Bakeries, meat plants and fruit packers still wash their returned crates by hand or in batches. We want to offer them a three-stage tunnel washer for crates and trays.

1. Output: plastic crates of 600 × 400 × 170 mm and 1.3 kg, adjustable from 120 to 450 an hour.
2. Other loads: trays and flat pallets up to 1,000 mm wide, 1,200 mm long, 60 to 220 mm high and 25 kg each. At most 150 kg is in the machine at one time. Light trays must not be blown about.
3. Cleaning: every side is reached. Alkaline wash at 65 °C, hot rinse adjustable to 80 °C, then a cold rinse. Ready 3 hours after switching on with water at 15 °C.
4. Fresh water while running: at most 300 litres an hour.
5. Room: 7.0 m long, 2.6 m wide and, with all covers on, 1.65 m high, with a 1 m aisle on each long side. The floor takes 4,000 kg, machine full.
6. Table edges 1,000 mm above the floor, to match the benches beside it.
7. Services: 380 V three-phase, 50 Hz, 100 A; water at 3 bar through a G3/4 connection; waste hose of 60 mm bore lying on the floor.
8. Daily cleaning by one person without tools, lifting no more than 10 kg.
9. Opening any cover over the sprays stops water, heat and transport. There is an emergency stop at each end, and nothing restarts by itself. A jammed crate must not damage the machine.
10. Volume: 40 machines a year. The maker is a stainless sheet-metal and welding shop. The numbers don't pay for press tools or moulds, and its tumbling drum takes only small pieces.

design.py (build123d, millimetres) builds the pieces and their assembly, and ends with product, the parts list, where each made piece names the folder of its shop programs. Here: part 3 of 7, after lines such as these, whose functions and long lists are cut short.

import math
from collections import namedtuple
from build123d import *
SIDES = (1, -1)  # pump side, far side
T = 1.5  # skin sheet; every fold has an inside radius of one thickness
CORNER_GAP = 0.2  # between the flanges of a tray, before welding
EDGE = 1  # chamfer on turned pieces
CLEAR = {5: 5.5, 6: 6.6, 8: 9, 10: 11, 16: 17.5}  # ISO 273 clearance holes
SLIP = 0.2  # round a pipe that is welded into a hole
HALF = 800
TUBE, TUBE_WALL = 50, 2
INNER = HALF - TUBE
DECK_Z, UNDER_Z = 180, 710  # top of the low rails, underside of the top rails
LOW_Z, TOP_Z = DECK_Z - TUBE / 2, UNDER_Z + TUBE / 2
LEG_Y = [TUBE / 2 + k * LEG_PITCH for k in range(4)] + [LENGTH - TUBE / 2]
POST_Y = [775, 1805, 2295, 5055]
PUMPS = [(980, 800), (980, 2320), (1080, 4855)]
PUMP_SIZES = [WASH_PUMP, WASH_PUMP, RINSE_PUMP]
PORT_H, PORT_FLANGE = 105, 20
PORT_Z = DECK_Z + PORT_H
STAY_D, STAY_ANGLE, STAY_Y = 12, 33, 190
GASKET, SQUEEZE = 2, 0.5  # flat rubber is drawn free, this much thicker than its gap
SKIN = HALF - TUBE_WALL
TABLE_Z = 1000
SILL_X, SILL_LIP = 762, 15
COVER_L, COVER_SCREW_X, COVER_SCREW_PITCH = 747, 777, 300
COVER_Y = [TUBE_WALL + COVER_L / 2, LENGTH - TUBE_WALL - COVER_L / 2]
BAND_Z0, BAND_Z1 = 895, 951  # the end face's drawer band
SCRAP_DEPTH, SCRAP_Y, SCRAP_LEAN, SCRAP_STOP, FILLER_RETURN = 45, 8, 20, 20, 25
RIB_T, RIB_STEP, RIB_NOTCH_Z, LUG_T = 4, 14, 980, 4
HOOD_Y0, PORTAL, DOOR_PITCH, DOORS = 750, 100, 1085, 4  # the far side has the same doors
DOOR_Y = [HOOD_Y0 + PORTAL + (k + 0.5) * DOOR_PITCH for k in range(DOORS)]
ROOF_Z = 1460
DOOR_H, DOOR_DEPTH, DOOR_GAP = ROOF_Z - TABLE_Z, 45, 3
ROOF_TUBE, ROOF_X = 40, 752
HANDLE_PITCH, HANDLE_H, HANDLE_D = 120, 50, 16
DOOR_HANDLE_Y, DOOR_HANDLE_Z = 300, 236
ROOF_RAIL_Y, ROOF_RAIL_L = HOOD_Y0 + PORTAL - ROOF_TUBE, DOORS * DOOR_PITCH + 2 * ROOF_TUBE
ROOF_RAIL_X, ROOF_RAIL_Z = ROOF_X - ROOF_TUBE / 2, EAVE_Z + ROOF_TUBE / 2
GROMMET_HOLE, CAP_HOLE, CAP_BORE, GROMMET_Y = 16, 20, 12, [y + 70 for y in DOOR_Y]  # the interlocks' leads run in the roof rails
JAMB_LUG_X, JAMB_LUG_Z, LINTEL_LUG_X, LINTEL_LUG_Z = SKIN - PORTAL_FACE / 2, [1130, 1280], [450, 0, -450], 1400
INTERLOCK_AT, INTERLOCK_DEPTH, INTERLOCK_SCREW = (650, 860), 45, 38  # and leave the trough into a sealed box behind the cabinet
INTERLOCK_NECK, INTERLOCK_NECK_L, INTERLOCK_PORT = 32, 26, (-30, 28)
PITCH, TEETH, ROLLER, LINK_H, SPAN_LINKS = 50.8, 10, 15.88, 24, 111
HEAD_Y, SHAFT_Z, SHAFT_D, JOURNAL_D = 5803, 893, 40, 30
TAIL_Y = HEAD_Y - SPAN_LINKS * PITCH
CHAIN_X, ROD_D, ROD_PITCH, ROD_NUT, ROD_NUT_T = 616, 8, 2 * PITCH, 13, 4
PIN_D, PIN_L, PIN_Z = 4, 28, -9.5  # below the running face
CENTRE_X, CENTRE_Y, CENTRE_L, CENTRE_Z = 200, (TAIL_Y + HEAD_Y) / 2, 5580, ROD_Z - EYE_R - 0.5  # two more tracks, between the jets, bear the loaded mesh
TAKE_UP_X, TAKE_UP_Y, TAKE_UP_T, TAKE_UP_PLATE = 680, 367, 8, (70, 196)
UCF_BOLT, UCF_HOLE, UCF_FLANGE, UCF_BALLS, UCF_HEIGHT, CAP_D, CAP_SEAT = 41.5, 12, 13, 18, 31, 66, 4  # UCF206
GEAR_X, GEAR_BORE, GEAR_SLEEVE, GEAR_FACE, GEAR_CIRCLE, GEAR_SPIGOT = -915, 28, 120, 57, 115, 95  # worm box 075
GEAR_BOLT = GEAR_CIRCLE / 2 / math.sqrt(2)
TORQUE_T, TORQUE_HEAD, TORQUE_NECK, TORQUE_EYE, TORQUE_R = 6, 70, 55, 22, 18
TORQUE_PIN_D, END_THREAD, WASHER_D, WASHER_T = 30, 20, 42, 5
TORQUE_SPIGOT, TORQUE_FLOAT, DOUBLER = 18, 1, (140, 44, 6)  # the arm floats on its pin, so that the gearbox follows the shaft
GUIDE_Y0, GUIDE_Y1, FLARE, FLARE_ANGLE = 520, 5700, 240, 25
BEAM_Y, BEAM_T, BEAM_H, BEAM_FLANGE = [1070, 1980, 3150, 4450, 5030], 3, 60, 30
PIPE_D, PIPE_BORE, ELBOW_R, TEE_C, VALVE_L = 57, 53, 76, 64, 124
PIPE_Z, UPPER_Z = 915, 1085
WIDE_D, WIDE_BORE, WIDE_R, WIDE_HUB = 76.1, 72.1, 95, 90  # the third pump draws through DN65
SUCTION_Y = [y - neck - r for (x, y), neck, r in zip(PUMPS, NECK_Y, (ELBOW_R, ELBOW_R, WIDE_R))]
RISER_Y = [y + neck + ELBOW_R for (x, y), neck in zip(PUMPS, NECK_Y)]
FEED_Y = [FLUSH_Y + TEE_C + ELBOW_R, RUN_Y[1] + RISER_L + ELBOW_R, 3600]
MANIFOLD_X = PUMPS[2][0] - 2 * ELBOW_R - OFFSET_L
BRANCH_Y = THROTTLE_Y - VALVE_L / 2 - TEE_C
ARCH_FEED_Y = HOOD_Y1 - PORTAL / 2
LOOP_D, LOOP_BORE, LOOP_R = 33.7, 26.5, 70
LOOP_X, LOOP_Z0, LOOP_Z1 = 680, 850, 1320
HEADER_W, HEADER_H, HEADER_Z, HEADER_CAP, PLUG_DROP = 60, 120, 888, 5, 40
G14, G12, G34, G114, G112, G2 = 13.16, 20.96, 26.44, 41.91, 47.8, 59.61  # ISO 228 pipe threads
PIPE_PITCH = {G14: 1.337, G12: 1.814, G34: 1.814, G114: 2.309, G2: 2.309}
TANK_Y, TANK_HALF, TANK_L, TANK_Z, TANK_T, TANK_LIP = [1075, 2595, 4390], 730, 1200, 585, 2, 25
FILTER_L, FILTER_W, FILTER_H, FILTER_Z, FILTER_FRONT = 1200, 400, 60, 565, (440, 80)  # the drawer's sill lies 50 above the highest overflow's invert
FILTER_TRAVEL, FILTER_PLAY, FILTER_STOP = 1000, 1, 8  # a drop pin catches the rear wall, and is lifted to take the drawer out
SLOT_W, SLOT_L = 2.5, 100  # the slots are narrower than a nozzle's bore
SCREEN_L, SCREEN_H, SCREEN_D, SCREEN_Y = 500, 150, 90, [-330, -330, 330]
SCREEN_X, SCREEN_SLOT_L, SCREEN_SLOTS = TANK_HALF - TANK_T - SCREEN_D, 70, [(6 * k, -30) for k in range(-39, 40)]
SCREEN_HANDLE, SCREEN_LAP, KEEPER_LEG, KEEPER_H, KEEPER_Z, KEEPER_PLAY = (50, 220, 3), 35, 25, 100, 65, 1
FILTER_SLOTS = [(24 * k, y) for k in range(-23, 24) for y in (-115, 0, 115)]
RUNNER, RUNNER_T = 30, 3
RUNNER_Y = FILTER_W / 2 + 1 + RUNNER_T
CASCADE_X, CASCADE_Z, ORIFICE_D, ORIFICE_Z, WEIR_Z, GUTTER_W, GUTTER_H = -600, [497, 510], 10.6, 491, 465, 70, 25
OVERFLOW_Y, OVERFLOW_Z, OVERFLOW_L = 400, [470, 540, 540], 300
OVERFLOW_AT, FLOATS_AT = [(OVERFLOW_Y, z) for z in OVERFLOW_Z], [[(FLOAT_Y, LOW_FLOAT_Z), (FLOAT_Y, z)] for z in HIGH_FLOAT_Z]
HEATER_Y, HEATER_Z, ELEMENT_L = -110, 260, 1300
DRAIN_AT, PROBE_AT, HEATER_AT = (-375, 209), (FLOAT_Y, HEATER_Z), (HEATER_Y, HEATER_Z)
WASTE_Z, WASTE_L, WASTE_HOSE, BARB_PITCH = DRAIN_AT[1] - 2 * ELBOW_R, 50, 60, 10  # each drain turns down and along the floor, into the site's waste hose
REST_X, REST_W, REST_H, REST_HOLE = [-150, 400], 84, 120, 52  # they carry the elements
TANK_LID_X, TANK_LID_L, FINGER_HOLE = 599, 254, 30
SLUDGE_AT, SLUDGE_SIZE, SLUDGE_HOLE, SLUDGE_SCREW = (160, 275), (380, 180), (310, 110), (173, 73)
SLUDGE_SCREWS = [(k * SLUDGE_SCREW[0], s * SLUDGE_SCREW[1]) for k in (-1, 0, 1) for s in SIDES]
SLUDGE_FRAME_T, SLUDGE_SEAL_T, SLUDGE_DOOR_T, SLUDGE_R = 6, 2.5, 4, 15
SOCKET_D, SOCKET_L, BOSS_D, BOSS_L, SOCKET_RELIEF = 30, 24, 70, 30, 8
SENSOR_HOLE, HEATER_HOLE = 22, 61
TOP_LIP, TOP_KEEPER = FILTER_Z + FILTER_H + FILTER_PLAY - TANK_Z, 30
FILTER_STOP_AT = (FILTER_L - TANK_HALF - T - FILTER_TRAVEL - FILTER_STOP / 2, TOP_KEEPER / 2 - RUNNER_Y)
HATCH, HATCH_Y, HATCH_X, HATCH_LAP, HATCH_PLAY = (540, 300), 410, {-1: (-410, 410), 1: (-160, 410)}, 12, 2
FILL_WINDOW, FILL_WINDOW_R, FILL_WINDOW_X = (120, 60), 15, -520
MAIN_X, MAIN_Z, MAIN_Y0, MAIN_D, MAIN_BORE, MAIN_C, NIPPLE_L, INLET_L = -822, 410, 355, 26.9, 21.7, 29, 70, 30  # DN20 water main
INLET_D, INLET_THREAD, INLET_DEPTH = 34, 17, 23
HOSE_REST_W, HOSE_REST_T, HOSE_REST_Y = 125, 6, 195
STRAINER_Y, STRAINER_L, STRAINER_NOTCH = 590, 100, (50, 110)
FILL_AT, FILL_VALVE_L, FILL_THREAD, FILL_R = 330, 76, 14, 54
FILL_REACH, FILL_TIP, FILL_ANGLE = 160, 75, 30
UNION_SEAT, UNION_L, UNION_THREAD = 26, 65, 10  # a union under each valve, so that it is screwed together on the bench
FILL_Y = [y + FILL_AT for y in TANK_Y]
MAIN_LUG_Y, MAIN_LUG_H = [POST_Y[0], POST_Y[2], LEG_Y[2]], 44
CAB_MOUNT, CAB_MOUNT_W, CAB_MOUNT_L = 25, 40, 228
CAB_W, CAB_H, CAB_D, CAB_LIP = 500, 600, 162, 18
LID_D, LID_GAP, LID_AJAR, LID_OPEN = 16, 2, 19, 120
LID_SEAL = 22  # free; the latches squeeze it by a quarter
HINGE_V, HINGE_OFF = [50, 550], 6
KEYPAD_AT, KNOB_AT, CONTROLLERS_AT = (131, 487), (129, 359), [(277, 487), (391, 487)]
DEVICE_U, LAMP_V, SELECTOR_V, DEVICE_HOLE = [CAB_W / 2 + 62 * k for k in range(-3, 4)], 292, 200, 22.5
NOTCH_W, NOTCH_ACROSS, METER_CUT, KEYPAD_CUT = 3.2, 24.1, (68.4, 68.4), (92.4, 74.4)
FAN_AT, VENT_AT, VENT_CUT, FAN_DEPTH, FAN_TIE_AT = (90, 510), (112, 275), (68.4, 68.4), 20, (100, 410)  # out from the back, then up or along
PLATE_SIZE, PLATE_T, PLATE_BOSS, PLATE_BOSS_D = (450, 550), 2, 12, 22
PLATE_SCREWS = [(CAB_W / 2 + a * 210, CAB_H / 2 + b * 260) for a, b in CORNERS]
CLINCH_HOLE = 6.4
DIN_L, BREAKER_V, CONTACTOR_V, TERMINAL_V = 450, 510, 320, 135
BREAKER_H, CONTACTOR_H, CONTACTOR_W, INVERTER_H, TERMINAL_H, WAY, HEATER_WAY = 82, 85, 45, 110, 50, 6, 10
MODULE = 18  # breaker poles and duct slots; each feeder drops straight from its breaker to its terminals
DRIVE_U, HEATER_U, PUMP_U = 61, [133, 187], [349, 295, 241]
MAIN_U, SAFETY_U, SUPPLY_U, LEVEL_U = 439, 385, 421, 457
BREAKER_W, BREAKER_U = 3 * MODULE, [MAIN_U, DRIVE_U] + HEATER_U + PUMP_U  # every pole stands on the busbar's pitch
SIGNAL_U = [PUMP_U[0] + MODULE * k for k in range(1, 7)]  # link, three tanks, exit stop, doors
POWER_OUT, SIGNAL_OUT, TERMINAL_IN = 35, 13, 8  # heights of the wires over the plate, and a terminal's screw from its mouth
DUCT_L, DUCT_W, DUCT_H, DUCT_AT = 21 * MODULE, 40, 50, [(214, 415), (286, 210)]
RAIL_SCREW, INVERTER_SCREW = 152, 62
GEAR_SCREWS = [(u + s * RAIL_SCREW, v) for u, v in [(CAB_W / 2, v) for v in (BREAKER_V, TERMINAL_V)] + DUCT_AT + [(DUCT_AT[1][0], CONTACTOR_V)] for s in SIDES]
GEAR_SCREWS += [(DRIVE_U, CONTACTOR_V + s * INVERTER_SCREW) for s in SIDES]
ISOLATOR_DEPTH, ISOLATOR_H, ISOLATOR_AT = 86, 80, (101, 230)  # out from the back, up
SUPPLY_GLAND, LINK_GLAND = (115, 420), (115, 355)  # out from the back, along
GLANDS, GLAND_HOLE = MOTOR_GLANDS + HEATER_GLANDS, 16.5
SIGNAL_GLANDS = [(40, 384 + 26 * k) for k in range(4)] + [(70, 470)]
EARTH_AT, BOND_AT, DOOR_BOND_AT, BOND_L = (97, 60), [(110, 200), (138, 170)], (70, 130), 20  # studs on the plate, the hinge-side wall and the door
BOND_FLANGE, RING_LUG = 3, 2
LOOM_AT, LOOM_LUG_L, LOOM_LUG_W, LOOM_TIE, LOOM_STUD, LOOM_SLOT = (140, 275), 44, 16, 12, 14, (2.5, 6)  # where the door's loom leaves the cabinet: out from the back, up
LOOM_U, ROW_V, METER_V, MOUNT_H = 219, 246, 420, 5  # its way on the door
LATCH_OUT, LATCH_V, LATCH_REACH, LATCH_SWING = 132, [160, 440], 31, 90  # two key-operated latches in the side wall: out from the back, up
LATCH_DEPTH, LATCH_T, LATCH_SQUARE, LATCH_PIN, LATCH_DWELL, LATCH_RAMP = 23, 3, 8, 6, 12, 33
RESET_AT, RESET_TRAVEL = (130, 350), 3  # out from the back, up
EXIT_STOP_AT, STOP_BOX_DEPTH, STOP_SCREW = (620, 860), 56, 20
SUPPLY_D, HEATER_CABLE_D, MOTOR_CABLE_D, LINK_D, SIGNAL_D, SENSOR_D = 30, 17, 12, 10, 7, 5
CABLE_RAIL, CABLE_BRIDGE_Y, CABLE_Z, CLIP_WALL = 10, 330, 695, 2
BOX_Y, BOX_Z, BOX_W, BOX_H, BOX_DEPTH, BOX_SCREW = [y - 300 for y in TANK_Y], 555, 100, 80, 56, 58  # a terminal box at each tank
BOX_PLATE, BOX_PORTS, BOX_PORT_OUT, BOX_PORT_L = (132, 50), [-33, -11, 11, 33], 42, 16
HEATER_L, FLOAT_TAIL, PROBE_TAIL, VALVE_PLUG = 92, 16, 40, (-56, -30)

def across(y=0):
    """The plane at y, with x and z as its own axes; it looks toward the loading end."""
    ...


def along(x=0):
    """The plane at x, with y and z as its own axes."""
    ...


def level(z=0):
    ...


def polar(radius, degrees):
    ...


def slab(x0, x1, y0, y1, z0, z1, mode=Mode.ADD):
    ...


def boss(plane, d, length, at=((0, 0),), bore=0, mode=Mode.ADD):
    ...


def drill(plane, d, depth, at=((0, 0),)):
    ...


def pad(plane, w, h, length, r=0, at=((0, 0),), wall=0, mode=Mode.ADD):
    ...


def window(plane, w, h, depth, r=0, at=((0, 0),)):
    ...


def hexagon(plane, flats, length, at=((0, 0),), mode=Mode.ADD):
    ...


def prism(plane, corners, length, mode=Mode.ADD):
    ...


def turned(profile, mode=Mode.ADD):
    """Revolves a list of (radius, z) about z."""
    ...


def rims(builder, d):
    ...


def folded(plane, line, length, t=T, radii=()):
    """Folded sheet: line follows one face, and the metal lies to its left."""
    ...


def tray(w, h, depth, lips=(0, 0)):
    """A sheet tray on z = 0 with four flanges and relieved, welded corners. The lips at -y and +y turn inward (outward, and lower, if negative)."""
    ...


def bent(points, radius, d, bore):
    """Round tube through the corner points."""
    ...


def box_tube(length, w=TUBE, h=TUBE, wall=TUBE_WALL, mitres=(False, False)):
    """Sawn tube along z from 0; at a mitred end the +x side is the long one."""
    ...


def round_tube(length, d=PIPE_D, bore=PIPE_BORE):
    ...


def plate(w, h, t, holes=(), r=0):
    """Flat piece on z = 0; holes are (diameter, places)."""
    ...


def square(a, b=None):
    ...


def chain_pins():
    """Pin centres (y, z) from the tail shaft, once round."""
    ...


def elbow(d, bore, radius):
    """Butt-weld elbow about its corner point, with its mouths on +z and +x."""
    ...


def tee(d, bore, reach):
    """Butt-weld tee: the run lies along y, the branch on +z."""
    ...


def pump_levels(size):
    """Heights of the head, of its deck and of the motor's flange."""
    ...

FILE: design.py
# Tanks: origin at the middle of the floor's underside

def tank_body(tank):
    """Floor and end walls in one sheet, with a hole for the pipe to each neighbour; the last tank's is the orifice."""
    a, high = TANK_L / 2, TANK_Z - DECK_Z
    line = [(TANK_LIP - a, high), (-a, high), (-a, 0), (a, 0), (a, high), (a - TANK_LIP, high)]
    with BuildPart() as p:
        folded(along(TANK_T - TANK_HALF), line, 2 * (TANK_HALF - TANK_T), TANK_T)
        for s, pipe in ((-1, tank - 1), (1, tank)):
            if 0 <= pipe < len(CASCADE_Z):
                d, z = (ORIFICE_D, ORIFICE_Z) if tank == len(CASCADE_Z) else (PIPE_BORE, CASCADE_Z[pipe])
                drill(across(s * a), d, s * TANK_T, [(CASCADE_X, z - DECK_Z)])
    return p.part


def make_wash_tank():
    return tank_body(0)


def make_hot_rinse_tank():
    return tank_body(1)


def make_cold_rinse_tank():
    return tank_body(2)


def make_cascade_pipe():
    return round_tube(TANK_Y[1] - TANK_Y[0] - TANK_L)


def make_long_cascade_pipe():
    return round_tube(TANK_Y[2] - TANK_Y[1] - TANK_L)


def make_weir_gutter():
    """Runs from the overflow to the suction wall; its edges, on z = 0, are the weir."""
    a = GUTTER_W / 2
    with BuildPart() as p:
        folded(along(TANK_T - TANK_HALF), [(-a, 0), (-a, -GUTTER_H), (a, -GUTTER_H), (a, 0)], 2 * (TANK_HALF - TANK_T))
    return p.part


def make_heater_rest():
    with BuildPart() as p:
        pad(along(), REST_W, REST_H, LUG_T, at=[(0, REST_H / 2)])
        fillet(p.edges().filter_by(Axis.X).group_by(Axis.Z)[-1], REST_HOLE / 2)
        drill(along(), REST_HOLE, LUG_T, [(0, HEATER_Z - DECK_Z - TANK_T)])
    return p.part


def make_tank_lid():
    """Stands on the runners behind the filter drawer, and is lifted out over the suction wall."""
    a, high = FILTER_W / 2, TANK_Z - FILTER_Z
    with BuildPart() as p:
        folded(along(-TANK_LID_L / 2), [(a, 0), (a, high), (-a, high), (-a, 0)], TANK_LID_L)
        drill(level(high), FINGER_HOLE, -T)
    return p.part


def tank_top(side):
    """A frame round two hatches that ties the tank's walls; its inner edge folds over the filter drawer, so that this can't tip. One has a window under the fill spout."""
    line = [(RUNNER_Y - TOP_KEEPER, TOP_LIP), (RUNNER_Y, TOP_LIP), (RUNNER_Y, 0), (TANK_L / 2 - 2 * TANK_T, 0)]
    with BuildPart() as p:
        folded(along(-TANK_HALF), [(side * y, z) for y, z in line][::side], 2 * TANK_HALF)
        window(level(), *HATCH, T, r=HATCH_PLAY, at=[(x, side * HATCH_Y) for x in HATCH_X[side]])
        if side > 0:
            window(level(), *FILL_WINDOW, T, r=FILL_WINDOW_R, at=[(FILL_WINDOW_X, FILL_AT)])
        else:
            drill(level(TOP_LIP), FILTER_STOP + 2 * SLIP, T, [FILTER_STOP_AT])
    return p.part


def make_hatch_lid():
    """Its ends lie on the tank's top, and its flanges hang in the hatch."""
    a, b = (size / 2 - HATCH_PLAY for size in HATCH)
    with BuildPart() as p:
        folded(along(-a), [(b, -SILL_LIP), (b, T), (-b, T), (-b, -SILL_LIP)], 2 * a)
        pad(level(), HATCH[0] + 2 * HATCH_LAP, 2 * (b - 3 * T), T, r=5)
        drill(level(), FINGER_HOLE, T, [(s * (a - FINGER_HOLE), 0) for s in SIDES])
    return p.part


def make_tank_top():
    return tank_top(-1)


def make_fill_top():
    return tank_top(1)


def on_wall(places):
    return [(y, z - DECK_Z) for y, z in places]


def tank_wall():
    pad(along(), TANK_L, TANK_Z - DECK_Z, TANK_T, r=2 * TANK_T, at=[(0, (TANK_Z - DECK_Z) / 2)])


def suction_wall(tank, bore):
    with BuildPart() as p:
        tank_wall()
        drill(along(), bore, TANK_T, [(SUCTION_Y[tank] - TANK_Y[tank], PORT_H)])
    return p.part


def service_wall(tank, heated=True):
    with BuildPart() as p:
        tank_wall()
        window(along(), FILTER_W + 6, 2 * FILTER_H, TANK_T, r=2, at=on_wall([(0, FILTER_Z + FILTER_H - 0.5)]))
        window(along(), *SLUDGE_HOLE, TANK_T, r=SLUDGE_R, at=on_wall([SLUDGE_AT]))
        drill(along(), PIPE_BORE, TANK_T, on_wall([DRAIN_AT, OVERFLOW_AT[tank]]))
        drill(along(), SENSOR_HOLE, TANK_T, on_wall(FLOATS_AT[tank]))
        if heated:
            drill(along(), SENSOR_HOLE, TANK_T, on_wall([PROBE_AT]))
            drill(along(), HEATER_HOLE, TANK_T, on_wall([HEATER_AT]))
    return p.part


def make_hot_suction_wall():
    return suction_wall(0, PIPE_BORE)


def make_cold_suction_wall():
    return suction_wall(2, WIDE_BORE)


def make_wash_service_wall():
    return service_wall(0)


def make_hot_service_wall():
    return service_wall(1)


def make_cold_service_wall():
    return service_wall(2, heated=False)


def make_suction_screen():
    """A basket that stands on its side, open toward the intake; it lifts out through a hatch."""
    with BuildPart() as p:
        tray(SCREEN_L, SCREEN_H, SCREEN_D)
        window(level(), SLOT_W, SCREEN_SLOT_L, T, at=SCREEN_SLOTS)
    return p.part


def make_screen_handle():
    w, h, t = SCREEN_HANDLE
    return plate(w, h, t, [(FINGER_HOLE, [(0, (h - w) / 2)])], r=10)


def make_screen_keeper():
    """Reaches from the suction wall round a corner of the basket, clear of the floor; about its inside corner."""
    with BuildPart() as p:
        folded(level(-KEEPER_H / 2), [(SCREEN_D + KEEPER_PLAY, 0), (0, 0), (0, KEEPER_LEG)], KEEPER_H, TANK_T)
    return p.part


def make_filter_runner():
    """Rolled angle, about its outside corner."""
    with BuildPart() as p:
        prism(along(TANK_T - TANK_HALF), [(0, 0), (RUNNER, 0), (RUNNER, RUNNER_T), (RUNNER_T, RUNNER_T), (RUNNER_T, RUNNER), (0, RUNNER)], 2 * (TANK_HALF - TANK_T))
    return p.part


def make_filter_tray():
    with BuildPart() as p:
        tray(FILTER_L, FILTER_W, FILTER_H)
        window(level(), SLOT_W, SLOT_L, T, at=FILTER_SLOTS)
        drill(along(-FILTER_L / 2), CLEAR[8], T, [(s * HANDLE_PITCH / 2, FILTER_H / 2) for s in SIDES])
    return p.part


def make_filter_front():
    return plate(*FILTER_FRONT, TANK_T, [(CLEAR[8], [(s * HANDLE_PITCH / 2, 0) for s in SIDES])], r=5)


def make_filter_stop():
    """A drop pin; its knob stands on z = 0."""
    with BuildPart() as p:
        turned([(0, -25), (FILTER_STOP / 2 - EDGE, -25), (FILTER_STOP / 2, EDGE - 25), (FILTER_STOP / 2, 0), (11, 0), (11, 4), (6, 7), (6, 13), (11, 16), (11, 20), (0, 20)])
    return p.part


def sludge_ring(t, hole):
    with BuildPart() as p:
        pad(level(), *SLUDGE_SIZE, t, r=SLUDGE_R)
        window(level(), *SLUDGE_HOLE, t, r=SLUDGE_R)
        drill(level(), hole, t, SLUDGE_SCREWS)
    return p.part


def make_sludge_frame():
    return sludge_ring(SLUDGE_FRAME_T, 8)


def make_sludge_seal():
    return sludge_ring(SLUDGE_SEAL_T + SQUEEZE, CLEAR[8])


def make_sludge_door():
    return plate(*SLUDGE_SIZE, SLUDGE_DOOR_T, [(CLEAR[8], SLUDGE_SCREWS)], r=SLUDGE_R)


def weld_socket(d, length, thread, relief):
    """The thread ends short of the welded end, which stands on z = 0."""
    with BuildPart() as p:
        boss(level(), d, length, bore=thread)
        drill(level(), relief, SOCKET_RELIEF)
        chamfer(rims(p, d)[-1], EDGE)
    return p.part


def make_sensor_socket():
    return weld_socket(SOCKET_D, SOCKET_L, G12, SENSOR_HOLE)


def make_heater_socket():
    return weld_socket(BOSS_D, BOSS_L, G2, HEATER_HOLE)


def make_heater():
    """Screw-in heater; its shoulder is on z = 0, and three hairpin elements reach along -z."""
    with BuildPart() as p:
        boss(level(), G2, -20)
        hexagon(level(), 75, 14)
        boss(level(14), 72, 60)
        boss(level(), 24, HEATER_L)
        for y in (-15, 0, 15):
            with BuildLine():
                FilletPolyline((-13, y, -20), (-13, y, -ELEMENT_L), (13, y, -ELEMENT_L), (13, y, -20), radius=12)
            with BuildSketch(level(-20)):
                with Locations((-13, y)):
                    Circle(5)
            sweep()
    return p.part


def make_float_switch():
    with BuildPart() as p:
        hexagon(level(), 27, 8)
        turned([(0, FLOAT_TAIL), (6, FLOAT_TAIL), (6, 0), (G12 / 2, 0), (G12 / 2, -15), (5, -15), (5, -45), (8.5, -45), (8.5, -95), (0, -95)])
    return p.part


def make_temperature_probe():
    with BuildPart() as p:
        hexagon(level(), 27, 8)
        turned([(0, PROBE_TAIL), (7, PROBE_TAIL), (7, 0), (G12 / 2, 0), (G12 / 2, -15), (3, -15), (3, -150), (0, -150)])
    return p.part


def make_inlet_stub():
    return round_tube(STRAINER_Y - MAIN_Y0, MAIN_D, MAIN_BORE)


def make_hose_rest():
    """Runs out under the inlet and bears the site's hose, so that this doesn't hang on the port; about its corner on the post."""
    length = POST_Y[0] + TUBE / 2 - HOSE_REST_Y
    deep, wide = STRAINER_NOTCH
    with BuildPart() as p:
        pad(level(), HOSE_REST_W, length, -HOSE_REST_T, r=3, at=[(-HOSE_REST_W / 2, -length / 2)])
        window(level(), 2 * deep, wide, -HOSE_REST_T, r=15, at=[(0, STRAINER_Y + 20 + wide / 2 - HOSE_REST_Y - length)])  # for the strainer's pocket
    return p.part


def make_strainer():
    """Y-strainer with weld ends; the water flows along +y, and the screen's pocket hangs down."""
    pocket = Plane((0, 32, 0), x_dir=(1, 0, 0), z_dir=(0, 1, -1))
    with BuildPart() as p:
        boss(across(), MAIN_D, -STRAINER_L)
        boss(across(12), 36, 24 - STRAINER_L)
        boss(pocket, 32, 62)
        boss(pocket.offset(62), 38, 4)
        hexagon(pocket.offset(66), 22, 9)
        drill(across(), MAIN_BORE, -STRAINER_L)
        drill(pocket, 24, 58)
    return p.part


def make_inlet_main():
    return round_tube(FILL_Y[0] - MAIN_C - STRAINER_Y - STRAINER_L, MAIN_D, MAIN_BORE)


def make_inlet_socket():
    """G3/4 port for the site's water, with its flat seat on z = 0."""
    with BuildPart() as p:
        turned([(0, 0), (INLET_D / 2, 0), (INLET_D / 2, -INLET_DEPTH), (MAIN_D / 2, -INLET_L), (0, -INLET_L)])
        chamfer(rims(p, INLET_D)[-1], EDGE / 2)
        drill(level(), MAIN_BORE, -INLET_L)
        drill(level(), G34 - PIPE_PITCH[G34], -INLET_DEPTH)
        drill(level(), G34, -INLET_THREAD)
    return p.part


def make_middle_main():
    return round_tube(FILL_Y[1] - FILL_Y[0] - 2 * MAIN_C, MAIN_D, MAIN_BORE)


def make_end_main():
    return round_tube(FILL_Y[2] - FILL_Y[1] - 2 * MAIN_C, MAIN_D, MAIN_BORE)


def make_main_tee():
    return tee(MAIN_D, MAIN_BORE, MAIN_C)


def make_main_elbow():
    return elbow(MAIN_D, MAIN_BORE, MAIN_C)


def make_main_lug():
    return plate(-2 * (MAIN_X + HALF), MAIN_LUG_H, LUG_T, [(MAIN_D + SLIP, [(0, 0)])])


def make_weld_nipple():
    """Weld end on z = 0, G3/4 at the top."""
    with BuildPart() as p:
        boss(level(), MAIN_D, NIPPLE_L - 16, bore=20)
        boss(level(), G34, NIPPLE_L, bore=20)
    return p.part


def make_drain_nipple():
    """Weld end on z = 0, three barbs at the top."""
    barbs = [point for z in (WASTE_L - k * BARB_PITCH for k in (3, 2, 1)) for point in ((PIPE_D / 2, z), (WASTE_HOSE / 2 + 0.5, z))]
    with BuildPart() as p:
        turned([(PIPE_BORE / 2, 0), (PIPE_D / 2, 0), *barbs, (PIPE_D / 2, WASTE_L), (PIPE_BORE / 2, WASTE_L)])
    return p.part


def make_union_end():
    """Weld end on z = 0; the seat is at the top, inside the nut's thread."""
    with BuildPart() as p:
        boss(level(), MAIN_D, UNION_SEAT)
        boss(level(UNION_SEAT), G114, -UNION_THREAD - 4)
        drill(level(), 20, UNION_SEAT)
    return p.part


def make_union_tail():
    """G3/4 male tail with the union's loose nut; about the weld end of its mate."""
    with BuildPart() as p:
        hexagon(level(UNION_SEAT - UNION_THREAD), 48, UNION_THREAD + 8)
        hexagon(level(UNION_SEAT), 30, UNION_L - UNION_SEAT - FILL_THREAD - 4)
        boss(level(UNION_SEAT), G34, UNION_L - UNION_SEAT)
        drill(level(UNION_SEAT), G114, -UNION_THREAD)
        drill(level(), 20, UNION_L)
    return p.part


def make_fill_valve():
    """G3/4 solenoid valve; the flow rises along z, the coil points to -x."""
    with BuildPart() as p:
        hexagon(level(), 34, FILL_VALVE_L)
        pad(along(-12), 50, 44, -22, r=6, at=[(0, FILL_VALVE_L / 2)])
        pad(along(-34), 32, 38, -44, r=4, at=[(0, FILL_VALVE_L / 2)])
        pad(across(-16), 28, 28, 28, r=3, at=[(VALVE_PLUG[0], FILL_VALVE_L / 2)])
        boss(level(), 16, FILL_VALVE_L / 2, [VALVE_PLUG])
        drill(level(), 20, FILL_VALVE_L)
        drill(level(), G34, FILL_THREAD + 2)
        drill(level(FILL_VALVE_L), G34, -FILL_THREAD - 2)
    return p.part


def spout_corners():
    """It ends above the tank, so that no wash water can be drawn back."""
    run, drop = polar(FILL_TIP, FILL_ANGLE)
    return [(0, 0, 0), (FILL_REACH, 0, 0), (FILL_REACH + run, 0, -drop)]


def make_fill_spout():
    with BuildPart() as p:
        bent(spout_corners(), FILL_R, MAIN_D, MAIN_BORE)
    return p.part


# Cabinet: built lying on its back, about the middle of its outline

def centred(places):
    return [(u - CAB_W / 2, v - CAB_H / 2) for u, v in places]


def device_holes(plane, depth, places):
    """IEC 60947 holes for 22 mm devices, each with its notch."""
    reach = NOTCH_ACROSS - DEVICE_HOLE / 2
    drill(plane, DEVICE_HOLE, depth, places)
    window(plane, NOTCH_W, reach, depth, at=[(x, y + reach / 2) for x, y in places])


def make_cabinet_mount():
    return box_tube(CAB_MOUNT_L, CAB_MOUNT, CAB_MOUNT_W, T)


def make_mount_cap():
    return plate(CAB_MOUNT, CAB_MOUNT_W, T, r=T)


def make_cabinet():
    """Back and sides in one sheet."""
    a = CAB_W / 2
    with BuildPart() as p:
        folded(across(CAB_H / 2), [(CAB_LIP - a, CAB_D), (-a, CAB_D), (-a, 0), (a, 0), (a, CAB_D), (a - CAB_LIP, CAB_D)], CAB_H)
        device_holes(along(a), -T, [(v - CAB_H / 2, out) for out, v in [ISOLATOR_AT, RESET_AT] + [(LATCH_OUT, v) for v in LATCH_V]])
        window(along(a), *VENT_CUT, -T, at=[(FAN_AT[1] - CAB_H / 2, FAN_AT[0])])
    return p.part


def cabinet_end():
    """Lies on y = 0 between the sides; its lip is relieved at both ends."""
    opening = CAB_W - 2 * CAB_LIP
    pad(across(), CAB_W - 2 * T, CAB_D - 2 * T, -T, r=T, at=[(0, CAB_D / 2)])
    window(across(), opening + 2 * T, 8 * T, -T, at=[(0, CAB_D)])
    folded(along(CORNER_GAP - opening / 2), [(CAB_LIP, CAB_D), (0, CAB_D), (0, CAB_D - 4 * T)], opening - 2 * CORNER_GAP)


def make_cabinet_roof():
    with BuildPart() as p:
        cabinet_end()
    return p.part


def make_cabinet_floor():
    with BuildPart() as p:
        cabinet_end()
        for d, places in ((50.5, [SUPPLY_GLAND]), (25.5, [LINK_GLAND] + GLANDS), (GLAND_HOLE, SIGNAL_GLANDS)):
            drill(across(), d, -T, [(u - CAB_W / 2, out) for out, u in places])
        window(across(), *VENT_CUT, -T, at=[(VENT_AT[1] - CAB_W / 2, VENT_AT[0])])
    return p.part

def make_cabinet_door():
    """Face down on z = 0, so its devices stand mirrored in x."""
    def seen(places):
        return [(-u, v) for u, v in centred(places)]
    with BuildPart() as p:
        tray(CAB_W, CAB_H, LID_D)
        device_holes(level(), T, seen([(u, v) for u in DEVICE_U for v in (LAMP_V, SELECTOR_V)] + [KNOB_AT]))
        window(level(), *METER_CUT, T, at=seen(CONTROLLERS_AT))  # IEC 61554 meter 72
        window(level(), *KEYPAD_CUT, T, at=seen([KEYPAD_AT]))
    return p.part


def make_cabinet_seal():
    with BuildPart() as p:
        pad(level(), CAB_W - 8, CAB_H - 8, LID_SEAL, wall=14)
    return p.part


def make_hinge_pin():
    """Lower half of a weld-on hinge; its leaf lies toward -x, and a lug stops the open door."""
    with BuildPart() as p:
        boss(level(), 10, -30)
        boss(level(), 6, 22)
        slab(-18, -1, 2, HINGE_OFF, -30, 0)
        with Locations(Rot(0, 0, -LID_OPEN)):
            slab(1, 12, 2, HINGE_OFF, -14, 0)
    return p.part


def make_hinge_socket():
    with BuildPart() as p:
        boss(level(), 10, 30)
        slab(1, 12, 2, HINGE_OFF, 0.5, 30)
        drill(level(), 6.1, 24)
    return p.part


def make_plate_boss():
    return round_tube(PLATE_BOSS, PLATE_BOSS_D, 6)


def make_mounting_plate():
    return plate(*PLATE_SIZE, PLATE_T, [(CLEAR[6], centred(PLATE_SCREWS)), (CLINCH_HOLE, centred(GEAR_SCREWS)), (CLEAR[8], centred([EARTH_AT]))], r=4)


def din_rail(length):
    with BuildPart() as p:
        prism(along(-length / 2), [(-13.5, 0), (13.5, 0), (13.5, 6.5), (17.5, 6.5), (17.5, 7.5), (12.5, 7.5), (12.5, 1), (-12.5, 1), (-12.5, 7.5), (-17.5, 7.5),
                                   (-17.5, 6.5), (-13.5, 6.5)], length)  # EN 60715, 35 x 7.5
        drill(level(), CLEAR[5], 1, [(s * RAIL_SCREW, 0) for s in SIDES])
    return p.part


def make_din_rail():
    return din_rail(DIN_L)


def make_short_din_rail():
    return din_rail(DUCT_L)


def make_wiring_duct():
    with BuildPart() as p:
        pad(level(), DUCT_L, DUCT_W, DUCT_H)
        pad(level(DUCT_H), DUCT_L, DUCT_W + 1, -2)
        window(level(1), DUCT_L, DUCT_W - 3, DUCT_H)
        window(across(DUCT_W), 12, DUCT_H, 2 * DUCT_W, at=[(MODULE * (k + 0.5), DUCT_H / 2 + 6) for k in range(-10, 10)])
        drill(level(), CLEAR[5], 1, [(s * RAIL_SCREW, 0) for s in SIDES])
    return p.part


def make_duct_cover():
    with BuildPart() as p:
        pad(level(-3.5), DUCT_L, DUCT_W + 3, 4.7)
        window(level(), DUCT_L, DUCT_W + 1, -2)
        window(level(), DUCT_L, DUCT_W, -3.5)
    return p.part


def pole_places(w, poles):
    return [(k + 0.5) * w / poles - w / 2 for k in range(poles)]


def rail_device(w, h, depth, poles):
    """Switchgear that clips on a 35 mm rail, with a terminal at each end of each pole."""
    with BuildPart() as p:
        pad(level(4), w, h, 0.65 * depth)
        pad(level(4), w, min(45, h - 26), depth)
        window(level(4), w, 34, 3.5)
        window(level(6.5), w, 35, 1)
        drill(level(4 + 0.65 * depth), 4.5, -5, [(x, s * (h / 2 - TERMINAL_IN)) for x in pole_places(w, poles) for s in SIDES])
    return p.part


def terminal_screws():
    return [(x, BREAKER_H / 2 - TERMINAL_IN) for x in pole_places(BREAKER_W, 3)]


def breaker():
    """Three poles under one toggle; the upper terminals' screws bear on the busbar's pins."""
    with BuildPart() as p:
        add(rail_device(BREAKER_W, BREAKER_H, 70, 3))
        pad(level(74), BREAKER_W - 8, 7, 8, r=2, at=[(0, 6)])
        window(across(BREAKER_H / 2), 6, 2, 12, at=[(x, POWER_OUT) for x in pole_places(BREAKER_W, 3)])
        drill(level(POWER_OUT), 5, 20, terminal_screws())
    return p.part


def make_main_breaker():
    return breaker()


def make_heater_breaker():
    return breaker()


def make_drive_breaker():
    return breaker()


def make_pump_breaker():
    return breaker()


def make_busbar():
    """Three bars in a comb's insulation, with x from the cabinet's near edge; its pins point to -y, and the spare ones are cut off."""
    with BuildPart() as p:
        slab(DRIVE_U - BREAKER_W / 2, MAIN_U + BREAKER_W / 2, 0, 18, POWER_OUT - 10, POWER_OUT + 10)
        pad(across(), 6, 2, 11, at=[(u + x, POWER_OUT) for u in BREAKER_U for x in pole_places(BREAKER_W, 3)])
    return p.part


def make_power_supply():
    return rail_device(2 * MODULE, CONTACTOR_H, 58, 4)


def make_safety_relay():
    return rail_device(22.5, CONTACTOR_H, 100, 4)


def make_pump_starter():
    return rail_device(CONTACTOR_W, CONTACTOR_H, 80, 3)


def make_heater_contactor():
    return rail_device(CONTACTOR_W, CONTACTOR_H, 90, 3)


def make_level_relays():
    return rail_device(2 * MODULE, CONTACTOR_H, 56, 6)


def terminal_row(ways, pitch=WAY):
    return rail_device(ways * pitch, TERMINAL_H, 60, ways)


def make_motor_terminals():
    return terminal_row(4)


def make_heater_terminals():
    return terminal_row(4, HEATER_WAY)


def make_terminal_row():
    return terminal_row(3 * len(SIGNAL_U) - 1)


def make_inverter():
    with BuildPart() as p:
        pad(level(), 72, 2 * INVERTER_SCREW + 12, 1)
        pad(level(), 72, INVERTER_H, 102, r=3)
        window(along(-36), 4, 30, 72, at=[(10 * k, 22) for k in range(-4, 5)])
        drill(level(), CLEAR[5], 1, [(0, s * INVERTER_SCREW) for s in SIDES])
    return p.part


def make_loom_lug():
    """Goes on its stud once the plate is in; two slots take the tie that holds the door's loom."""
    with BuildPart() as p:
        folded(across(LOOM_LUG_W / 2), [(0, LOOM_STUD + LOOM_LUG_W / 2), (0, 0), (LOOM_LUG_L, 0)], LOOM_LUG_W)
        window(level(), *LOOM_SLOT, T, at=[(LOOM_LUG_L - LOOM_TIE + s * LOOM_TIE / 2, 0) for s in SIDES])
        drill(along(), CLEAR[6], T, [(0, LOOM_STUD)])
    return p.part


def make_tie_mount():
    """Self-adhesive base; the tie passes under its bridge, and the wires lie along x."""
    with BuildPart() as p:
        pad(level(), 20, 20, 1.5, r=2)
        pad(level(), 12, 8, MOUNT_H)
        window(level(1.5), 6, 8, 2)
    return p.part


def make_bond_stud():
    """Weld stud M6 with its flange on z = 0."""
    with BuildPart() as p:
        boss(level(), 12, BOND_FLANGE)
        boss(level(), 6, BOND_L)
    return p.part


def make_latch_base():
    """Housing of a quarter-turn lock for a 22 mm hole; the wall's face is z = 0."""
    with BuildPart() as p:
        device_collar(LATCH_DEPTH - 0.1)
        drill(level(4), 16.1, -10)
        drill(level(), 12.1, -LATCH_DEPTH)
    return p.part


def make_latch_spindle():
    """A sunk square for the key, and one for the cam."""
    with BuildPart() as p:
        boss(level(-LATCH_DEPTH), 12, LATCH_DEPTH - 5.9)
        boss(level(-5.9), 16, 2)
        pad(level(3), LATCH_SQUARE, LATCH_SQUARE, -LATCH_DEPTH - LATCH_T - 2.5)
        drill(level(-LATCH_DEPTH - LATCH_T), 6, 13)
    return p.part


def make_latch_hook():
    """The cam, shut. It reaches along +y; its slot draws the keeper in by 6, and ends in a dwell."""
    seat, dwell, mouth = (polar(LATCH_REACH, 90 - turn) for turn in (0, LATCH_DWELL, LATCH_DWELL + LATCH_RAMP))
    with BuildPart() as p:
        with BuildSketch(level(-LATCH_DEPTH)):
            Polygon((0, 0), polar(3 * LATCH_REACH, 90 - LATCH_DWELL - LATCH_RAMP), polar(3 * LATCH_REACH, 90 + 2 * LATCH_DWELL), align=None)
            Circle(LATCH_REACH + 14.5, mode=Mode.INTERSECT)
            Circle(11)
            SlotArc(Edge.make_three_point_arc(seat, dwell, mouth), LATCH_PIN + 0.1, mode=Mode.SUBTRACT)
            SlotCenterPoint(Vector(dwell) + Vector(polar(LATCH_REACH / 2, -LATCH_DWELL)), dwell, LATCH_PIN + 0.4, mode=Mode.SUBTRACT)
        extrude(amount=-LATCH_T)
        window(level(-LATCH_DEPTH), LATCH_SQUARE + 0.1, LATCH_SQUARE + 0.1, -LATCH_T)
    return p.part


def make_latch_keeper():
    """A post on the door's inner face with a pin for the cam; in the lock's frame."""
    face, back = CAB_D + LID_GAP + LID_D - T - LATCH_OUT, -LATCH_DEPTH - LATCH_T - 2
    with BuildPart() as p:
        slab(-10, 10, LATCH_REACH - LATCH_PIN, face, back - LUG_T, back)
        boss(level(back), LATCH_PIN, LATCH_T + 4, [(0, LATCH_REACH)])
    return p.part


def make_box_plate():
    return plate(*BOX_PLATE, LUG_T, [(5, [(s * BOX_SCREW, 0) for s in SIDES])], r=3)


def make_terminal_box():
    """Sealed box with its lid, two lugs, four glands below and one above."""
    with BuildPart() as p:
        pad(level(), BOX_W, BOX_H, BOX_DEPTH - 4, r=6)
        pad(level(BOX_DEPTH - 4), BOX_W + 2, BOX_H + 2, 4, r=7)
        pad(level(), 2 * BOX_SCREW + 14, 16, 3, r=5)
        boss(across(-BOX_H / 2), 15, BOX_PORT_L, [(x, BOX_PORT_OUT) for x in BOX_PORTS])
        boss(across(BOX_H / 2), 18, -BOX_PORT_L, [(0, BOX_PORT_OUT)])
        drill(level(BOX_DEPTH), 7, -2, square(BOX_W / 2 - 7, BOX_H / 2 - 7))
        drill(level(), CLEAR[5], 3, [(s * BOX_SCREW, 0) for s in SIDES])
    return p.part


def make_interlock_box():
    """Sealed box with its lid and a gland below; an eight-hole gland in its gasketed back reaches through the trough's wall."""
    with BuildPart() as p:
        pad(level(), BOX_W, BOX_H, INTERLOCK_DEPTH - 4, r=6)
        pad(level(INTERLOCK_DEPTH - 4), BOX_W + 2, BOX_H + 2, 4, r=7)
        boss(level(), INTERLOCK_NECK, -INTERLOCK_NECK_L)
        boss(across(-BOX_H / 2), 15, BOX_PORT_L, [INTERLOCK_PORT])
        drill(level(INTERLOCK_DEPTH), 7, -2, square(BOX_W / 2 - 7, BOX_H / 2 - 7))
        drill(level(), 6, 12, [(s * INTERLOCK_SCREW, 0) for s in SIDES])
    return p.part


# Panel devices: the door's face is z = 0

def snap_in_case(w, h, body_w, body_h, proud, depth):
    """A bezel, and a body whose barbs catch behind the sheet."""
    pad(level(), w, h, proud, r=2)
    pad(level(), body_w, body_h, -depth)
    prism(along(-10), [(-body_h / 2 - 0.7, -T), (-body_h / 2, -10), (body_h / 2, -10), (body_h / 2 + 0.7, -T)], 20)


def filter_grille(depth):
    snap_in_case(80, 80, 68, 68, 10, depth)
    drill(level(8), 58, -8 - depth)
    window(level(10), 64, 5, -2, at=[(0, 9 * k) for k in range(-3, 4)])


def make_inlet_filter():
    with BuildPart() as p:
        filter_grille(10)
    return p.part


def make_cabinet_fan():
    with BuildPart() as p:
        filter_grille(FAN_DEPTH)
        for w, h in ((60, 5), (5, 60)):
            pad(level(-FAN_DEPTH), w, h, 2)
        turned([(0, -FAN_DEPTH), (12, -FAN_DEPTH), (12, 2 - FAN_DEPTH), (2, 2 - FAN_DEPTH), (2, -8), (3.5, -8), (3.5, -6), (0, -6)])
    return p.part


def make_fan_wheel():
    with BuildPart() as p:
        boss(level(2.1 - FAN_DEPTH), 24, 14, bore=4.1)
        drill(level(-8.1), 7.2, 5)
        with Locations((0, 0, -10)), PolarLocations(19, 7):
            Box(17, 13, 1.2, rotation=(40, 0, 0))
    return p.part


def panel_meter(w, h, body_w, body_h, proud, depth, keys):
    with BuildPart() as p:
        snap_in_case(w, h, body_w, body_h, proud, depth)
        window(level(proud), body_w - 12, 0.5 * body_h, -1, at=[(0, 0.16 * body_h)])
        pad(level(proud), 9, 8, 1, r=2, at=[((k - (keys - 1) / 2) * 14, -0.33 * body_h) for k in range(keys)])
    return p.part


def make_inverter_keypad():
    return panel_meter(106, 88, 92, 74, 5, 20, 5)


def make_temperature_controller():
    return panel_meter(72, 72, 68, 68, 9, 70, 4)


def device_collar(depth=45):
    """Bezel, threaded barrel and locating lug of a 22 mm device."""
    turned([(0, 4), (13.5, 4), (14.5, 3), (14.5, 0), (11, 0), (11, -depth), (0, -depth)])
    slab(-1.5, 1.5, 0, 12.6, -T, 0)


def operator_seat():
    drill(level(4), 16.1, -16)
    drill(level(-7.9), 18.2, -8.2)


def make_ring_nut():
    return round_tube(7, 29, 22)


def make_lamp():
    with BuildPart() as p:
        device_collar()
        turned([(0, 4), (13.5, 4), (13, 11), (10, 13), (0, 14)])
    return p.part


def make_switch_body():
    with BuildPart() as p:
        device_collar()
        operator_seat()
    return p.part


def operator_stem(travel=0):
    boss(level(-8), 16, 12.2 + travel)
    boss(level(-8), 18, travel - 8)


def make_selector_knob():
    with BuildPart() as p:
        operator_stem()
        boss(level(4.2), 23, 5)
        with BuildSketch(level(9.2)):
            SlotOverall(27, 8, rotation=135)
        extrude(amount=13)
    return p.part


def make_speed_knob():
    with BuildPart() as p:
        operator_stem()
        turned([(0, 4.2), (14, 4.2), (14, 7), (11, 8), (10, 20), (0, 20)])
    return p.part


def make_stop_head():
    with BuildPart() as p:
        operator_stem(4)
        turned([(0, 8), (12, 8), (12, 20), (20, 22), (20, 30), (16, 34), (0, 36)])
    return p.part


def make_reset_button():
    with BuildPart() as p:
        operator_stem(RESET_TRAVEL)
        boss(level(4 + RESET_TRAVEL), 23, 3)
    return p.part


def make_stop_box():
    with BuildPart() as p:
        pad(level(), 72, 72, -STOP_BOX_DEPTH, r=6)
        boss(level(), 29, 4)
        boss(across(-36), 20, 18, [(0, -30)])
        operator_seat()
        drill(level(-STOP_BOX_DEPTH), 6, 12, [(s * STOP_SCREW, 0) for s in SIDES])
    return p.part


def make_isolator():
    with BuildPart() as p:
        pad(level(), 64, 80, -ISOLATOR_DEPTH, r=3)
        drill(level(), 22, -22)
    return p.part


def make_isolator_front():
    with BuildPart() as p:
        pad(level(), 66, 66, 4, r=5)
        boss(level(), 22, -20)
        slab(0, 12.6, -1.5, 1.5, -T, 0)
        operator_seat()
    return p.part


def make_isolator_handle():
    with BuildPart() as p:
        operator_stem()
        boss(level(4.2), 50, 8)
        pad(level(12.2), 58, 14, 18, r=5)
        drill(across(7), 8, 14, [(16, 21)])
    return p.part


def gland(thread, flats, bore):
    with BuildPart() as p:
        hexagon(level(), flats, 6)
        turned([(0, -12), (thread / 2, -12), (thread / 2, 6), (flats / 2 - 1, 6), (flats / 2 - 1, 0.4 * thread + 12), (bore / 2 + 2, 0.4 * thread + 18), (0, 0.4 * thread + 18)])
        drill(level(-12), bore, thread + 30)
    return p.part


def make_supply_gland():
    return gland(50, 57, SUPPLY_D)


def make_cable_gland():
    return gland(25, 30, MOTOR_CABLE_D)


def make_heater_gland():
    return gland(25, 30, HEATER_CABLE_D)


def make_link_gland():
    return gland(25, 30, LINK_D)


def make_signal_gland():
    return gland(16, 20, SIGNAL_D)


def make_safety_gland():
    return gland(16, 20, SENSOR_D)


def make_signal_gland_nut():
    with BuildPart() as p:
        hexagon(level(), 20, 4)
        drill(level(), 16, 4)
    return p.part


def make_cable_rail():
    return plate(CABLE_RAIL, CABLE_RAIL, LEG_Y[-1] - LEG_Y[0])


def make_cable_bridge():
    return plate(CABLE_RAIL, CABLE_RAIL, 2 * (INNER - CABLE_RAIL))


def clip_reach(d):
    return (CABLE_RAIL + d) / 2 + CLIP_WALL


def cable_clip(d):
    """Its jaw grips a rail that lies along z; the cables pass on +x."""
    eye = [(clip_reach(d), 0)]
    with BuildPart() as p:
        slab(-CABLE_RAIL / 2, clip_reach(d), -CABLE_RAIL / 2 - CLIP_WALL, CABLE_RAIL / 2 + CLIP_WALL, -6, 6)
        boss(level(-6), d + 2 * CLIP_WALL, 12, eye)
        drill(level(-6), d, 12, eye)
        window(level(-6), CABLE_RAIL, CABLE_RAIL, 12)
    return p.part


def make_cable_clip():
    return cable_clip(MOTOR_CABLE_D)


def make_bundle_clip():
    return cable_clip(2 * MOTOR_CABLE_D)


# Fasteners: (across flats, head height, nut height)
HEX = {6: (10, 4, 5.2), 8: (13, 5.3, 6.8), 10: (16, 6.4, 8.4), 12: (18, 7.5, 10.8), 16: (24, 10, 14.8), 25: (30, 0, 5), 50: (57, 0, 6)}
LOCK_WASHER = {5: (9.2, 1.2), 8: (14.8, 2), 10: (18.1, 2.2)}  # DIN 127, pressed flat


def make_bolt(d, length):
    with BuildPart() as p:
        hexagon(level(), *HEX[d][:2])
        boss(level(), d, -length)
    return p.part


def make_hanger_bolt():
    """DIN 6921 M10 x 20"""
    with BuildPart() as p:
        boss(level(), 22, 2)
        hexagon(level(), 15, 9)
        boss(level(), 10, -20)
    return p.part


def make_nut(d, high=0):
    with BuildPart() as p:
        hexagon(level(), HEX[d][0], high or HEX[d][2])
        drill(level(), d, HEX[d][2])
    return p.part


def make_round_head_screw(d, length, head, high):
    with BuildPart() as p:
        turned([(0, -length), (d / 2, -length), (d / 2, 0), (head / 2, 0), (head / 2, high / 4), (head / 4, high), (0, high)])
        hexagon(level(high), 0.6 * d, -2, mode=Mode.SUBTRACT)
    return p.part


def make_set_screw(d, length):
    with BuildPart() as p:
        boss(level(), d, -length)
        hexagon(level(), d / 2, -0.4 * min(length, 1.5 * d), mode=Mode.SUBTRACT)
    return p.part


def make_stud(d, length):
    return round_tube(-length, d, 0)


def make_clinch_nut():
    with BuildPart() as p:
        boss(level(), 8.7, 2, bore=5)
        boss(level(), CLINCH_HOLE, -0.9, bore=5)
    return p.part


def make_washer():
    return round_tube(1.6, 16, 8.4)


def make_lock_washer(d):
    outside, t = LOCK_WASHER[d]
    with BuildPart() as p:
        boss(level(), outside, t, bore=d + 0.2)
        window(level(), outside / 2, 1, t, at=[(outside / 4, 0)])
    return p.part


def make_strip_pin():
    return round_tube(PIN_L, PIN_D, 2.6)


# Places

X, Y, Z = Vector(1, 0, 0), Vector(0, 1, 0), Vector(0, 0, 1)


def at(x, y, z, up=Z, side=None):
    """A place whose own z points along up and whose own x along side."""
    if side is None:
        side = Y if abs(up.X) > 0.9 else X
    return Plane((x, y, z), x_dir=side, z_dir=up).location


def placed(piece, places):
    """As place * piece, but all copies share the piece's faces."""
    return [Part(piece.wrapped.Moved(place.wrapped)) for place in places]


def nozzle_places(y, nozzles):
    return [at(*(Vector(x, y, z) + Vector(way) * (LOOP_D / 2)), Vector(way), Z if way[0] else X) for (x, z), way in nozzles]


def far_wall(tanks, places, out=0):
    return [at(-TANK_HALF - out, y + a, z, -X) for y in tanks for a, z in places]


if __name__ == "__main__":
    hot_tanks, shafts = TANK_Y[:2], (TAIL_Y, HEAD_Y)
    lean_cos, lean_sin = polar(1, STAY_ANGLE)
    flare_cos, flare_sin = polar(1, FLARE_ANGLE)
    band_z = (BAND_Z0 + BAND_Z1) / 2
    filter_z = FILTER_Z + FILTER_H / 2
    crate_y = 1400

    bays = [(s, y) for s in SIDES for y in DOOR_Y]
    doors = [at(s * SKIN, y, TABLE_Z + DOOR_H / 2, -s * X, -s * Y) for s, y in bays]
    doors[2] = Location((497, 3450, ROOF_Z + DOOR_DEPTH), 2.5) * at(0, 0, 0, -Z, Y)
    handles = [(door * at(s * DOOR_HANDLE_Y, DOOR_HANDLE_Z - DOOR_H / 2, 0, -Z, Y), T) for door in doors for s in SIDES]
    handles += [(at(0, SCRAP_Y, band_z - 1, -Y), T)] + [(at(-TANK_HALF - TANK_T, y, filter_z, -X), T + TANK_T) for y in TANK_Y]
    cover_screws = [(s * COVER_SCREW_X, y + e * COVER_SCREW_PITCH / 2) for y in COVER_Y for s in SIDES for e in SIDES]
    grommets = [at(s * (ROOF_X - ROOF_TUBE), y, ROOF_RAIL_Z, -s * X) for s in SIDES for y in GROMMET_Y]
    cap_grommets = [at(s * ROOF_RAIL_X, ROOF_RAIL_Y - T, ROOF_RAIL_Z, -Y) for s in SIDES]
    tie_lugs = [at(JAMB_LUG_X, HOOD_Y0 + T, z, -X, Z) for z in JAMB_LUG_Z] + [at(x, HOOD_Y0 + T, LINTEL_LUG_Z) for x in LINTEL_LUG_X]
    rings = [(s, x, y) for x, y in ((TAKE_UP_X, TAIL_Y), (SKIN + UCF_BALLS, HEAD_Y)) for s in SIDES]
    centre_tracks = [at(s * CENTRE_X, CENTRE_Y, CENTRE_Z) for s in SIDES]
    sprockets = [at(s * CHAIN_X, y, SHAFT_Z, -s * X, Z) for y in shafts for s in SIDES]
    rod_centres = [Vector(0, TAIL_Y + y, SHAFT_Z + z) for y, z in chain_pins()[1::2]]
    nose_rod = SPAN_LINKS // 2
    hangers = [(s, y) for s in SIDES for y in BEAM_Y]
    end_washers = [at(GEAR_X - GEAR_SLEEVE / 2, HEAD_Y, SHAFT_Z, -X), at(GEAR_X + GEAR_FACE - TORQUE_FLOAT, HEAD_Y, TOP_Z, -X)]
    arm_screws = [at(GEAR_X + GEAR_FACE + TORQUE_T, HEAD_Y + a, SHAFT_Z + b, X) for a, b in square(GEAR_BOLT)]
    drive_screws = [washer * Pos(0, 0, WASHER_T) for washer in end_washers[::-1]]
    *wash_pumps, rinse_pump = pumps = [at(x, y, DECK_Z) for x, y in PUMPS]
    motors = [pump * Pos(0, 0, pump_levels(size)[2]) for pump, size in zip(pumps, PUMP_SIZES)]
    ports = [pump * at(0, s * size.port, PORT_H, s * Y) for pump, size in zip(pumps, PUMP_SIZES) for s in (-1, 1)]
    feed_x, stub_x = LOOP_X + HEADER_W / 2, LOOP_X + HEADER_W / 2 + ELBOW_R - MANIFOLD_X - TANK_HALF
    elbows = [place for pump, y, way in zip(PUMPS, RISER_Y, (Y, Y, -X)) for place in (at(pump[0], y, PORT_Z, -Y, Z), at(pump[0], y, PIPE_Z, -Z, way))]
    elbows += [at(x, y, PIPE_Z, way, -X) for x, y, way in zip((PUMPS[0][0], PUMPS[1][0], MANIFOLD_X), FEED_Y, (-Y, -Y, Y))]
    elbows += [at(MANIFOLD_X, RISER_Y[2], PIPE_Z, X, -Y), at(MANIFOLD_X, BRANCH_Y, UPPER_Z, -Z, Y), at(MANIFOLD_X, ARCH_FEED_Y, UPPER_Z, -Y, -X)]
    overflows = [(y + OVERFLOW_Y, z) for y, z in zip(TANK_Y, OVERFLOW_Z)]
    floats = [place for y, pair in zip(TANK_Y, FLOATS_AT) for place in far_wall([y], pair)]
    elbows += [at(stub_x - ELBOW_R, y, z, X, -Z) for y, z in overflows] + [at(PUMPS[0][0], y, PORT_Z, -X, Y) for y in SUCTION_Y[:2]]
    elbows += [at(stub_x - VALVE_L - ELBOW_R, y + DRAIN_AT[0], z, *legs) for z, *legs in ((DRAIN_AT[1], X, -Z), (WASTE_Z, Y, Z)) for y in TANK_Y]
    screens = [at(SCREEN_X, y + d, DECK_Z + TANK_T) for y, d in zip(TANK_Y, SCREEN_Y)]
